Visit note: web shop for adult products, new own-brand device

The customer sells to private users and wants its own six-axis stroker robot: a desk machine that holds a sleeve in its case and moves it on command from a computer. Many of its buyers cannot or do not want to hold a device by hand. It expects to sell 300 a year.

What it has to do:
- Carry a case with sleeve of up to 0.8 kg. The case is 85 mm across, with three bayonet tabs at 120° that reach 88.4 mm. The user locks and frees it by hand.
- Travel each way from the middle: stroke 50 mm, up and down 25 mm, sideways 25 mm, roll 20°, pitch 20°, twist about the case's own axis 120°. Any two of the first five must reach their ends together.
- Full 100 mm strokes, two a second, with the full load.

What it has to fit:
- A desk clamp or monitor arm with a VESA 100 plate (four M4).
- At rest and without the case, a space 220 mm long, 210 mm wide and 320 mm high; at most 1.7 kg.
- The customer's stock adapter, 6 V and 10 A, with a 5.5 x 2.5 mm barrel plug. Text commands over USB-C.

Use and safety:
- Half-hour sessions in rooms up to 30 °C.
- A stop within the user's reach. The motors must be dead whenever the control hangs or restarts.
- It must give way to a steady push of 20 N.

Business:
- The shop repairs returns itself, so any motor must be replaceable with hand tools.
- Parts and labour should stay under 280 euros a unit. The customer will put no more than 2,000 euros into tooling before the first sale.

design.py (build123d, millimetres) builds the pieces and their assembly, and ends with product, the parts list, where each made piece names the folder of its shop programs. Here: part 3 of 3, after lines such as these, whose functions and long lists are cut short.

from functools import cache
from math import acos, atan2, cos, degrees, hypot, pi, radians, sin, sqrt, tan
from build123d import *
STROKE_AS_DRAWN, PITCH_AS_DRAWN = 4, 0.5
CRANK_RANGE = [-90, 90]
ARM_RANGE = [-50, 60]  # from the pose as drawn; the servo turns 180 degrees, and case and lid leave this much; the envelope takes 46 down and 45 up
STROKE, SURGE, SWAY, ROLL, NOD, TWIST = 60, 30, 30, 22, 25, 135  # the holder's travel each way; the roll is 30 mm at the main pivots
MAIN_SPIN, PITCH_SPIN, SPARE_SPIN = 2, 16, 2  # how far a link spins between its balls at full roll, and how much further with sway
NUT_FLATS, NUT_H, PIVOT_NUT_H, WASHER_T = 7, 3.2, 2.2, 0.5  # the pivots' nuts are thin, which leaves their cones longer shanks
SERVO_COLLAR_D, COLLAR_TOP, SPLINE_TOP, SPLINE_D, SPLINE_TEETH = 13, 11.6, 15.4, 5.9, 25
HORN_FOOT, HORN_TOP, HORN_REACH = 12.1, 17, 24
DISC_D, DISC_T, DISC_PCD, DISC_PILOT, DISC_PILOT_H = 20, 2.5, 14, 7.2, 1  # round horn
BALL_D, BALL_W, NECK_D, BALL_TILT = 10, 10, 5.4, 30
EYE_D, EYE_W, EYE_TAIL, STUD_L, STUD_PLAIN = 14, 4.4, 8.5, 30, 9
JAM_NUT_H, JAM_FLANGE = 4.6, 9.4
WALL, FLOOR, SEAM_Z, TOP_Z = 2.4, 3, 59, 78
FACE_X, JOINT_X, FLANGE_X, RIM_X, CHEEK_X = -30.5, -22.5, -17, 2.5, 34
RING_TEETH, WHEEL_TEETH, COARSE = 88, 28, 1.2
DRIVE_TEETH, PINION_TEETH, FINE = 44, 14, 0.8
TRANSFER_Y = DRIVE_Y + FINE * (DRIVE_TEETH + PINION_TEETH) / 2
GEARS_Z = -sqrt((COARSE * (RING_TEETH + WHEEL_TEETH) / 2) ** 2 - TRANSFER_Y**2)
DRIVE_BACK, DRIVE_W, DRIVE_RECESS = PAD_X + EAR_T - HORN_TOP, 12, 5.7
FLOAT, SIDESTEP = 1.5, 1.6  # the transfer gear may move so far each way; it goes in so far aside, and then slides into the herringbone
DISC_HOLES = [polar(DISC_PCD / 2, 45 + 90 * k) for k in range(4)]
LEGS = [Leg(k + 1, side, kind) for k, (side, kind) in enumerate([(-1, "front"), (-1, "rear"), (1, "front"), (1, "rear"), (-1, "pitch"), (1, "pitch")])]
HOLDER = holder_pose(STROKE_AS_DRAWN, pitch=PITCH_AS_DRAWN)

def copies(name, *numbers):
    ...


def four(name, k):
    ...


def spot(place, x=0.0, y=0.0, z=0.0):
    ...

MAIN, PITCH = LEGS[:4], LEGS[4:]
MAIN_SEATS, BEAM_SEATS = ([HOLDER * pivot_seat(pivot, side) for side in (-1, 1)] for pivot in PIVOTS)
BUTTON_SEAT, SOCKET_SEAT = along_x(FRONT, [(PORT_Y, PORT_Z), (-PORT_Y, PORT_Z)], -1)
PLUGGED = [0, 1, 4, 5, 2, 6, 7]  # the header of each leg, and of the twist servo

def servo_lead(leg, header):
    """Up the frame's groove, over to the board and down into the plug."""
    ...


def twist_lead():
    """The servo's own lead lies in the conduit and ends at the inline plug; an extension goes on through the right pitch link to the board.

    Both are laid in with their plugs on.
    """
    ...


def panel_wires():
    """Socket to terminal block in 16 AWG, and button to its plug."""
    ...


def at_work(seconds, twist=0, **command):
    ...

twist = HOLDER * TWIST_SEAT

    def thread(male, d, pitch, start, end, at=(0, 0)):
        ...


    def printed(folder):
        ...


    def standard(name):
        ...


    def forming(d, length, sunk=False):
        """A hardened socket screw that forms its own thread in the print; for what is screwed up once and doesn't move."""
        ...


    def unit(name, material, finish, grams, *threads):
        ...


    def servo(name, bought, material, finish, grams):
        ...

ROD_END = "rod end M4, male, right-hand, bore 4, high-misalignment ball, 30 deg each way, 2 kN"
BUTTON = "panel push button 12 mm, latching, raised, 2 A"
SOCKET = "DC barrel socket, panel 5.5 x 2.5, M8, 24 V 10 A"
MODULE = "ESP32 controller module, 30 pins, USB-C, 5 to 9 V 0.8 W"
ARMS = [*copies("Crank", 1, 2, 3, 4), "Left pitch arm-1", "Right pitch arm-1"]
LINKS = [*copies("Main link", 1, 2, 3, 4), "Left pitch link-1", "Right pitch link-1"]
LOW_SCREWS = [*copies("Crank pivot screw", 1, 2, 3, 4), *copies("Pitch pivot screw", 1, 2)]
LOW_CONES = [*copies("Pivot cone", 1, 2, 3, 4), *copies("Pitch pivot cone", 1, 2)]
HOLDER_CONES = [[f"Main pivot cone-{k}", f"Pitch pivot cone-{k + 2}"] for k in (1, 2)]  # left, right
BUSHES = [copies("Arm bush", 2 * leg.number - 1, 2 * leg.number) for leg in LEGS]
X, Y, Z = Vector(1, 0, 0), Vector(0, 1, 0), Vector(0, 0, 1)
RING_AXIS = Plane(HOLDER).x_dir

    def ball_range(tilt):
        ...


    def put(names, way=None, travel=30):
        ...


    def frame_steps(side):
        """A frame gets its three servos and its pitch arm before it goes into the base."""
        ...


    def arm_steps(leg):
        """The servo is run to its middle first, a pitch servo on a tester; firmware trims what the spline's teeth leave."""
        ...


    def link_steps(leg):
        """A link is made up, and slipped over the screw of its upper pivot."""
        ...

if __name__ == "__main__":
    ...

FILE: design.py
    def pivot_steps(screw, side, *stack):
        """All that a pivot screw carries is threaded onto it, and it is then driven through its cone into the nut with 1.2 N m."""
        return [{"group": f"{screw} stack", "steps": [put(screw), *stack]}, put(f"@{screw} stack", Y * side, 30)]

    def hang_links(k, side):
        front, rear, pitch = (leg for leg in LEGS if leg.side == side)
        return [
            *pivot_steps(f"Main pivot screw-{k}", side, *link_steps(rear), put(f"Pivot spacer-{k}", -Y * side, 35), *link_steps(front)),
            *pivot_steps(f"Pitch pivot screw-{k + 2}", side, *link_steps(pitch)),
        ]

    product = {
        "name": "SR6 six-axis parallel stroker robot with twist holder",
        "yearly": 300,
        "pieces": {
            **{name: printed(name.lower().replace(" ", "_")) for name in ("Base", "Lid", "Left frame", "Right frame", "Tray", "Crank", "Left pitch arm", "Right pitch arm", "Main link", "Left pitch link", "Right pitch link", "Holder body", "Ring cover", "Servo cover", "Ring gear", "Transfer gear", "Drive gear")},
            **{name: {"folder": name.lower().replace(" ", "_"), "material": "free-cutting steel 11SMnPb30", "finish": "blackened steel"} for name in ("Pivot cone", "Pitch pivot cone", "Main pivot cone", "Pivot spacer", "Arm bush")},

            "Power board": {"folder": "power_board", "material": "FR4", "finish": "green plastic"},
            **servo("Servo", "hobby servo standard 75 g, coreless, 45 kg cm class, 180 deg, 6 V 3.7 A 3.1 N m", "aluminium 6061-T6", "black paint", 75),
            **servo("Twist servo", "hobby servo standard 60 g, digital, metal gears, 270 deg, 6 V 2.6 A 2 N m", "pa6, glass-filled", "black plastic", 60),
            "Lever horn": unit("servo lever horn, 25 teeth, M3 at 24 mm", "aluminium 6061-T6", "aluminium", 2.6, thread(False, 3, 0.5, HORN_TOP, HORN_TOP - 3.5, (HORN_REACH, 0))),
            "Round horn": unit("servo disc horn, 25 teeth, 4 x M3 on 14 mm", "aluminium 6061-T6", "aluminium", 2.2, *[thread(False, 3, 0.5, HORN_TOP, HORN_TOP - DISC_T, at) for at in DISC_HOLES]),
            "Rod end": unit(ROD_END, "zinc steel", "zinc steel", 6.5, thread(True, 4, 0.7, -STUD_PLAIN, -STUD_L)),
            "Rod end ball": unit(ROD_END, "bearing steel", "chrome", 2.5),
            "Jam nut": unit("flange nut M4, class 8, zinc plated", "steel, class 8", "zinc steel", 1.4, thread(False, 4, 0.7, 0, JAM_NUT_H)),
            "Link nut": standard("ISO4032 M4"),
            "Pivot nut": unit("thin hexagon nut M4, 2.2 high, stainless A2-035", "stainless steel 304", "stainless steel", 0.5, thread(False, 4, 0.7, 0, PIVOT_NUT_H)),
            "Mount insert": {"bought": "INSERT M4x8", "finish": "brass"},
            "Cable tie": {**unit("cable tie 2.5 x 100, nylon, 80 N", "pa66", "black plastic", 0.3), "flexible": True},
            "Dowel": standard("ISO2338 3x25"),
            "Stop pin": standard("ISO2338 3x8"),
            **{name: standard("ISO7089 M3") for name in ("Washer", "Ear washer")},
            "Lid insert": {"bought": "INSERT M3x5", "finish": "brass"},
            # the screws in splines, horns and pivot nuts have a nylon locking patch
            **{name: standard("ISO4762 M3x10") for name in ("Hub screw", "Gear screw")},
            **{name: standard("ISO4762 M3x8") for name in ("Lid screw", "Lever screw", "Round horn screw")},
            "Crank pivot screw": standard("ISO4762 M4x25"),
            "Pitch pivot screw": standard("ISO4762 M4x22"),
            "Main pivot screw": standard("ISO4762 M4x40"),
            **{name: forming(3, 10) for name in ("Ear screw", "Twist ear screw", "Front cover screw")},
            **{name: forming(3, 8) for name in ("Board screw", "Rear cover screw")},
            "Frame screw": forming(4, 12, sunk=True),
            "Tray screw": forming(3, 10, sunk=True),
            "Controller": unit(MODULE, "FR4", "black plastic", 9),
            "USB socket": unit(MODULE, "stainless steel 304", "nickel", 0.6),
            "Module socket": unit("socket strip, 15 contacts at 2.54 mm, 3 A", "pbt, glass-filled", "black plastic", 0.64),
            "Servo header": unit("KK 254 friction-lock header, 3 pins at 2.54 mm, straight, keyed, 4 A", "pa66", "white plastic", 0.5),
            "Button header": unit("KK 254 friction-lock header, 2 pins at 2.54 mm, straight, keyed, 4 A", "pa66", "white plastic", 0.35),
            "Servo plug": unit("KK 254 crimp plug, 3 poles at 2.54 mm, with keying ribs, 4 A", "pa66", "white plastic", 0.6),
            "Button plug": unit("KK 254 crimp plug, 2 poles at 2.54 mm, with keying ribs, 4 A", "pa66", "white plastic", 0.4),
            "Inline plug": unit("servo extension plug and socket, 3 poles, 3 A", "pbt", "black plastic", 1.2),
            "Terminal block": unit("screw terminal for a board, 2 poles at 5.08 mm, 16 A", "pa66", "green plastic", 1.8),
            "Button body": unit(BUTTON, "stainless steel 304", "stainless steel", 5, thread(True, 12, 0.75, 0, -12)),
            "Button": unit(BUTTON, "stainless steel 304", "stainless steel", 0.8),
            "Button nut": unit("panel nut M12 x 0.75", "nickel brass", "nickel", 1.1, thread(False, 12, 0.75, 0, 3)),
            "Power socket": unit(SOCKET, "brass, nickel-plated", "nickel", 4, thread(True, 8, 0.75, 2.6, -WALL)),
            "Socket nut": unit("knurled ring nut M8 x 0.75", "brass, nickel-plated", "nickel", 1.6, thread(False, 8, 0.75, 0, 2.6)),
        },
        "bodies": {
            "base": ["Base-1"],
            **{leg.arm: [ARMS[k], LOW_SCREWS[k], LOW_CONES[k], *BUSHES[k], f"Rod end ball-{2 * k + 2}", *[f"{name}-{k + 1}" for name in ("Servo output", "Lever horn", "Hub screw", "Lever screw", "Pivot nut")]] for k, leg in enumerate(LEGS)},
            **{leg.link: [LINKS[k], *[f"{name}-{2 * k + n}" for name in ("Rod end", "Jam nut", "Link nut") for n in (1, 2)]] for k, leg in enumerate(LEGS)},
            # the inline plug hangs on its leads and only travels along with the holder
            "holder": ["Holder body-1", "Ring cover-1", "Servo cover-1", "Dowel-1", "Twist servo-1", "Inline plug-1", *copies("Rod end ball", *range(1, 12, 2)), *copies("Main pivot screw", 1, 2), *copies("Pivot spacer", 1, 2), *copies("Pivot nut", 7, 8, 9, 10), *HOLDER_CONES[0], *HOLDER_CONES[1], *copies("Pitch pivot screw", 3, 4), *[c for name in ("Twist servo case screw", "Twist ear screw", "Washer", "Front cover screw", "Rear cover screw") for c in four(name, 1)]],
            "ring": ["Ring gear-1", "Stop pin-1"],
            "transfer gear": ["Transfer gear-1"],
            "drive gear": ["Drive gear-1", "Twist servo output-1", "Round horn-1", "Round horn screw-1", *four("Gear screw", 1), *copies("Washer", *range(5, 10))],
            "button": ["Button-1"],
        },
        "joins": [
            *[[steel, arm, "press"] for cone, bushes, arm in zip(LOW_CONES, BUSHES, ARMS) for steel in (cone, *bushes)],
            *[[cone, "Holder body-1", "press"] for cones in HOLDER_CONES for cone in cones],
            # the knurled inserts are melted in with a hot tip, not pressed cold
            *[[c, "Base-1", "press"] for c in four("Mount insert", 1)],
            *[[f"Lid insert-{k}", f"{'Left' if k < 3 else 'Right'} frame-1", "press"] for k in (1, 2, 3, 4)],
            *[[c, "Power board-1", "solder"] for c in (*copies("Module socket", 1, 2), *copies("Servo header", *range(1, 9)), "Button header-1", "Terminal block-1")],
            *[[f"Servo plug-{k + 1}", f"Servo header-{header + 1}", "press"] for k, header in enumerate(PLUGGED)],
            ["Dowel-1", "Holder body-1", "press"],
            ["Stop pin-1", "Ring gear-1", "press"],
            ["USB socket-1", "Controller-1", "solder"],
            ["Button plug-1", "Button header-1", "press"],
            *[["Controller-1", c, "press"] for c in copies("Module socket", 1, 2)],
            ["Cable tie-1", "Base-1", "tie"],
            ["Servo cover-1", "Holder body-1", "snap"],
        ],
        "joints": [
            # each arm's range is its own; the closed linkage allows its ends only while the other arms follow
            *[{"name": leg.arm, "type": "hinge", "on": "base", "moves": leg.arm, "at": list(leg.seat.position), "axis": [0, -leg.way, 0], "range": ARM_RANGE if leg.pitch else CRANK_RANGE} for leg in LEGS],
            # tilt is a link's free spin: its neighbour's ear or the necks stop it a few degrees beyond this one way, and later the other way
            *[{"name": f"{leg.name} ball", "type": "ball", "on": leg.arm, "moves": leg.link, "at": list(leg.low(HOLDER)), "axis": list(Y), "range": ball_range(leg.spin + SPARE_SPIN)} for leg in LEGS],
            {"name": "main pivot", "type": "ball", "on": LEGS[0].link, "moves": "holder", "at": list(LEGS[0].top(HOLDER)), "axis": list(Y), "range": ball_range(BALL_TILT)},
            {"name": "twist", "type": "hinge", "on": "holder", "moves": "ring", "at": spot(HOLDER, JOINT_X), "axis": list(RING_AXIS), "range": [-TWIST, TWIST]},
            {"name": "transfer gear", "type": "hinge", "on": "holder", "moves": "transfer gear", "at": spot(HOLDER, DRIVE_BACK, TRANSFER_Y, GEARS_Z), "axis": list(RING_AXIS)},
            {"name": "drive gear", "type": "hinge", "on": "holder", "moves": "drive gear", "at": spot(twist, z=COLLAR_TOP), "axis": list(RING_AXIS)},
            {"name": "button", "type": "slide", "on": "base", "moves": "button", "at": spot(BUTTON_SEAT), "axis": list(X), "range": [0, 1.5]},
        ],
        "stops": [{"joint": "twist", "at": end, "between": ["Stop pin-1", "Holder body-1"]} for end in (-TWIST, TWIST)],
        "loops": [{"type": "ball", "between": [leg.link, "holder"], "at": list(leg.top(HOLDER)), "axis": list(Y)} for leg in LEGS[1:]],
        "couples": [
            {"follows": "transfer gear", "drive": "twist", "ratio": -RING_TEETH / WHEEL_TEETH, "between": ["Transfer gear-1", "Ring gear-1"]},
            {"follows": "drive gear", "drive": "transfer gear", "ratio": -PINION_TEETH / DRIVE_TEETH, "between": ["Drive gear-1", "Transfer gear-1"]},
        ],
        "drives": [
            *[{"joint": leg.arm, "by": [f"Servo-{leg.number}", f"Servo output-{leg.number}"], "rated": 1.0, "peak": 3.1, "speed": 430, "brake": False} for leg in LEGS],
            {"joint": "twist", "by": ["Twist servo-1", "Twist servo output-1"], "rated": 0.55, "peak": 1.7, "speed": 375, "brake": False},
        ],
        "tools": [{"on": "Ring gear-1", "at": spot(HOLDER, JOINT_X), "payload_kg": 0.8}],
        "carries": [{"on": ["Ring gear-1"], "newtons": 8}],
        # Rails: 6 V, 10 A from an outside adapter, through the barrel socket (the high-current kind), two 16 AWG wires, terminal J1 and the
        #   plug-in 10 A blade fuse F1. From there:
        #   - the servo rail, 6 V, 10 A, through shunt R5 and the open-at-rest contact of relay K1, with C1 behind it. Nothing throttles it. Stroking 120 mm at 2 Hz
        #     with the payload takes about 4 A, all seven at rated torque 8 A. The controller ramps every step and reversal (0.1 s from rest to full speed,
        #     8 A for all six), and reads the current from U1: from 9 A on it lets the holder give way to the load, under power, and cuts nothing.
        #   - the controller, 5.6 V, 0.25 A, tapped ahead of K1 and held up by C4 behind a diode, or fed by USB-C; its own regulator gives 3.3 V.
        #   - K1's coil, 6 V, 0.15 A, through fuse F10 and three switches in series, of which any one drops the contact and so cuts all servos:
        # Stop: the latching button (two wires to J2), whose own contact breaks the coil current;
        #   Q2, which U1 opens without the controller once the current, averaged over 0.4 s, passes 10.5 A (six blocked servos: 0.2 s), and keeps open until the button is let out;
        #   Q1, which R4 holds open while the controller boots, is reset or flashed, or has been stopped by its watchdog. The controller reads the button,
        #   closes Q1 only after the button has been let out and pressed again, and opens it when the case is hot.
        # Motors: each servo has its own driver and potentiometer, a flat 22 AWG lead that ends in a keyed 4 A plug, a resettable fuse and a resistor in its pulse line.
        #   A base servo takes 1.2 A at rated torque and 3.7 A at stall; its fuse holds 2 A and trips from 3.5 A (twist: 0.85 and 2.6 A; 1.1 and 2.2 A).
        #   J3 to J5 left front, rear and pitch; J7 to J9 right front, rear and pitch; J10 twist, by way of the right pitch link; J6 is free for an air valve.
        # Sensor: an NTC thermistor at the board's edge, 2 mm from the left front servo's case, read by the controller. There are no brakes and no fan.
        "cables": [*panel_wires(), *[w for leg, header in zip(LEGS, PLUGGED) for w in servo_lead(leg, header)], *twist_lead()],
        "order": [
            put("Base-1"),
            put(four("Mount insert", 1), -Z, 15),
            {"group": "electronics", "steps": [
                put("Power board-1"),
                put(copies("Module socket", 1, 2), -Z, 10),
                put([*copies("Servo header", *range(1, 9)), "Button header-1", "Terminal block-1"], Z, 10),
                put(["Controller-1", "USB socket-1"], -Z, 15),
                put("Tray-1", -Z, 30),
                put(four("Board screw", 1), Z, 15),
            ]},
            put("@electronics", Z, 70),
            put(copies("Tray screw", 1, 2), -Z, 15),
            {"put": ["Cable tie-1"], "in_place": "tied"},
            put(["Button body-1", "Button-1"], -X, 30),
            put("Button nut-1", X, 22),
            put("Power socket-1", X, 8),
            put("Socket nut-1", -X, 10),
            *frame_steps(-1),
            *frame_steps(1),
            put(four("Frame screw", 1), -Z, 15),
            put([*copies("Servo plug", *range(1, 8)), "Button plug-1"], Z, 50),
            put("Lid-1", Z, 50),
            put(four("Lid screw", 1), Z, 20),
            *[step for leg in MAIN for step in arm_steps(leg)],
            {"group": "holder", "steps": [
                put("Holder body-1"),
                put(copies("Pivot nut", 7, 8, 9, 10), Plane(MAIN_SEATS[0]).x_dir, 18),
                put(HOLDER_CONES[0], -Y, 20),
                put(HOLDER_CONES[1], Y, 20),
                put(["Twist servo-1", "Twist servo output-1", *four("Twist servo case screw", 1)], RING_AXIS, 40),
                put(four("Washer", 1), RING_AXIS, 35),
                put(four("Twist ear screw", 1), RING_AXIS, 40),
                {"group": "drive gear", "steps": [
                    put("Round horn-1"),
                    put("Drive gear-1", -RING_AXIS, 15),
                    put(four("Washer", 2), -RING_AXIS, 10),
                    put(four("Gear screw", 1), -RING_AXIS, 15),
                ]},
                put("@drive gear", -RING_AXIS, 35),
                put("Washer-9", -RING_AXIS, 25),
                put("Round horn screw-1", -RING_AXIS, 30),
                # gears, dowel and the ring's track are greased as they go in
                {"put": ["Transfer gear-1"], "path": [list(Y * SIDESTEP), list(RING_AXIS * -25)]},
                put("Dowel-1", -RING_AXIS, 30),
                {"group": "ring", "steps": [put("Ring gear-1"), put("Stop pin-1", RING_AXIS, 12), put("Ring cover-1", -RING_AXIS, 20)]},
                put("@ring", -RING_AXIS, 20),
                put(four("Front cover screw", 1), -RING_AXIS, 15),
                put(four("Rear cover screw", 1), RING_AXIS, 15),
                put("Servo cover-1", RING_AXIS, 45),
                *hang_links(1, -1),
                *hang_links(2, 1),
            ]},
            put("@holder", Z, 80),
            *[put(screw, Y * leg.side, 30) for screw, leg in zip(LOW_SCREWS, LEGS)],
            put("Inline plug-1", Z, 20),
        ],
        "show": [
            at_work(0.5, stroke=-STROKE, twist=-TWIST),
            at_work(0.8, stroke=STROKE, twist=TWIST),
            at_work(0.5, surge=SURGE, pitch=NOD),
            at_work(0.7, surge=-SURGE, pitch=-NOD, twist=-90),
            at_work(0.5, surge=-SURGE, sway=SWAY),
            at_work(0.6, surge=-SURGE, sway=-SWAY, twist=90),
            at_work(0.5, stroke=STROKE, roll=ROLL),
            at_work(0.5, sway=SWAY, roll=ROLL, twist=-90),
            at_work(0.9, sway=-SWAY, roll=-ROLL, twist=90),
            at_work(0.6, stroke=STROKE, sway=-SWAY, roll=ROLL),
            at_work(0.5, stroke=STROKE_AS_DRAWN, pitch=PITCH_AS_DRAWN),
        ],
        "stands": False,
        "mounted": ["Base-1"],
        "spec": {"grams": 1400, "volts": 6, "watts": 60, "mates": [["Base-1", "VESA 100"]]},
    }
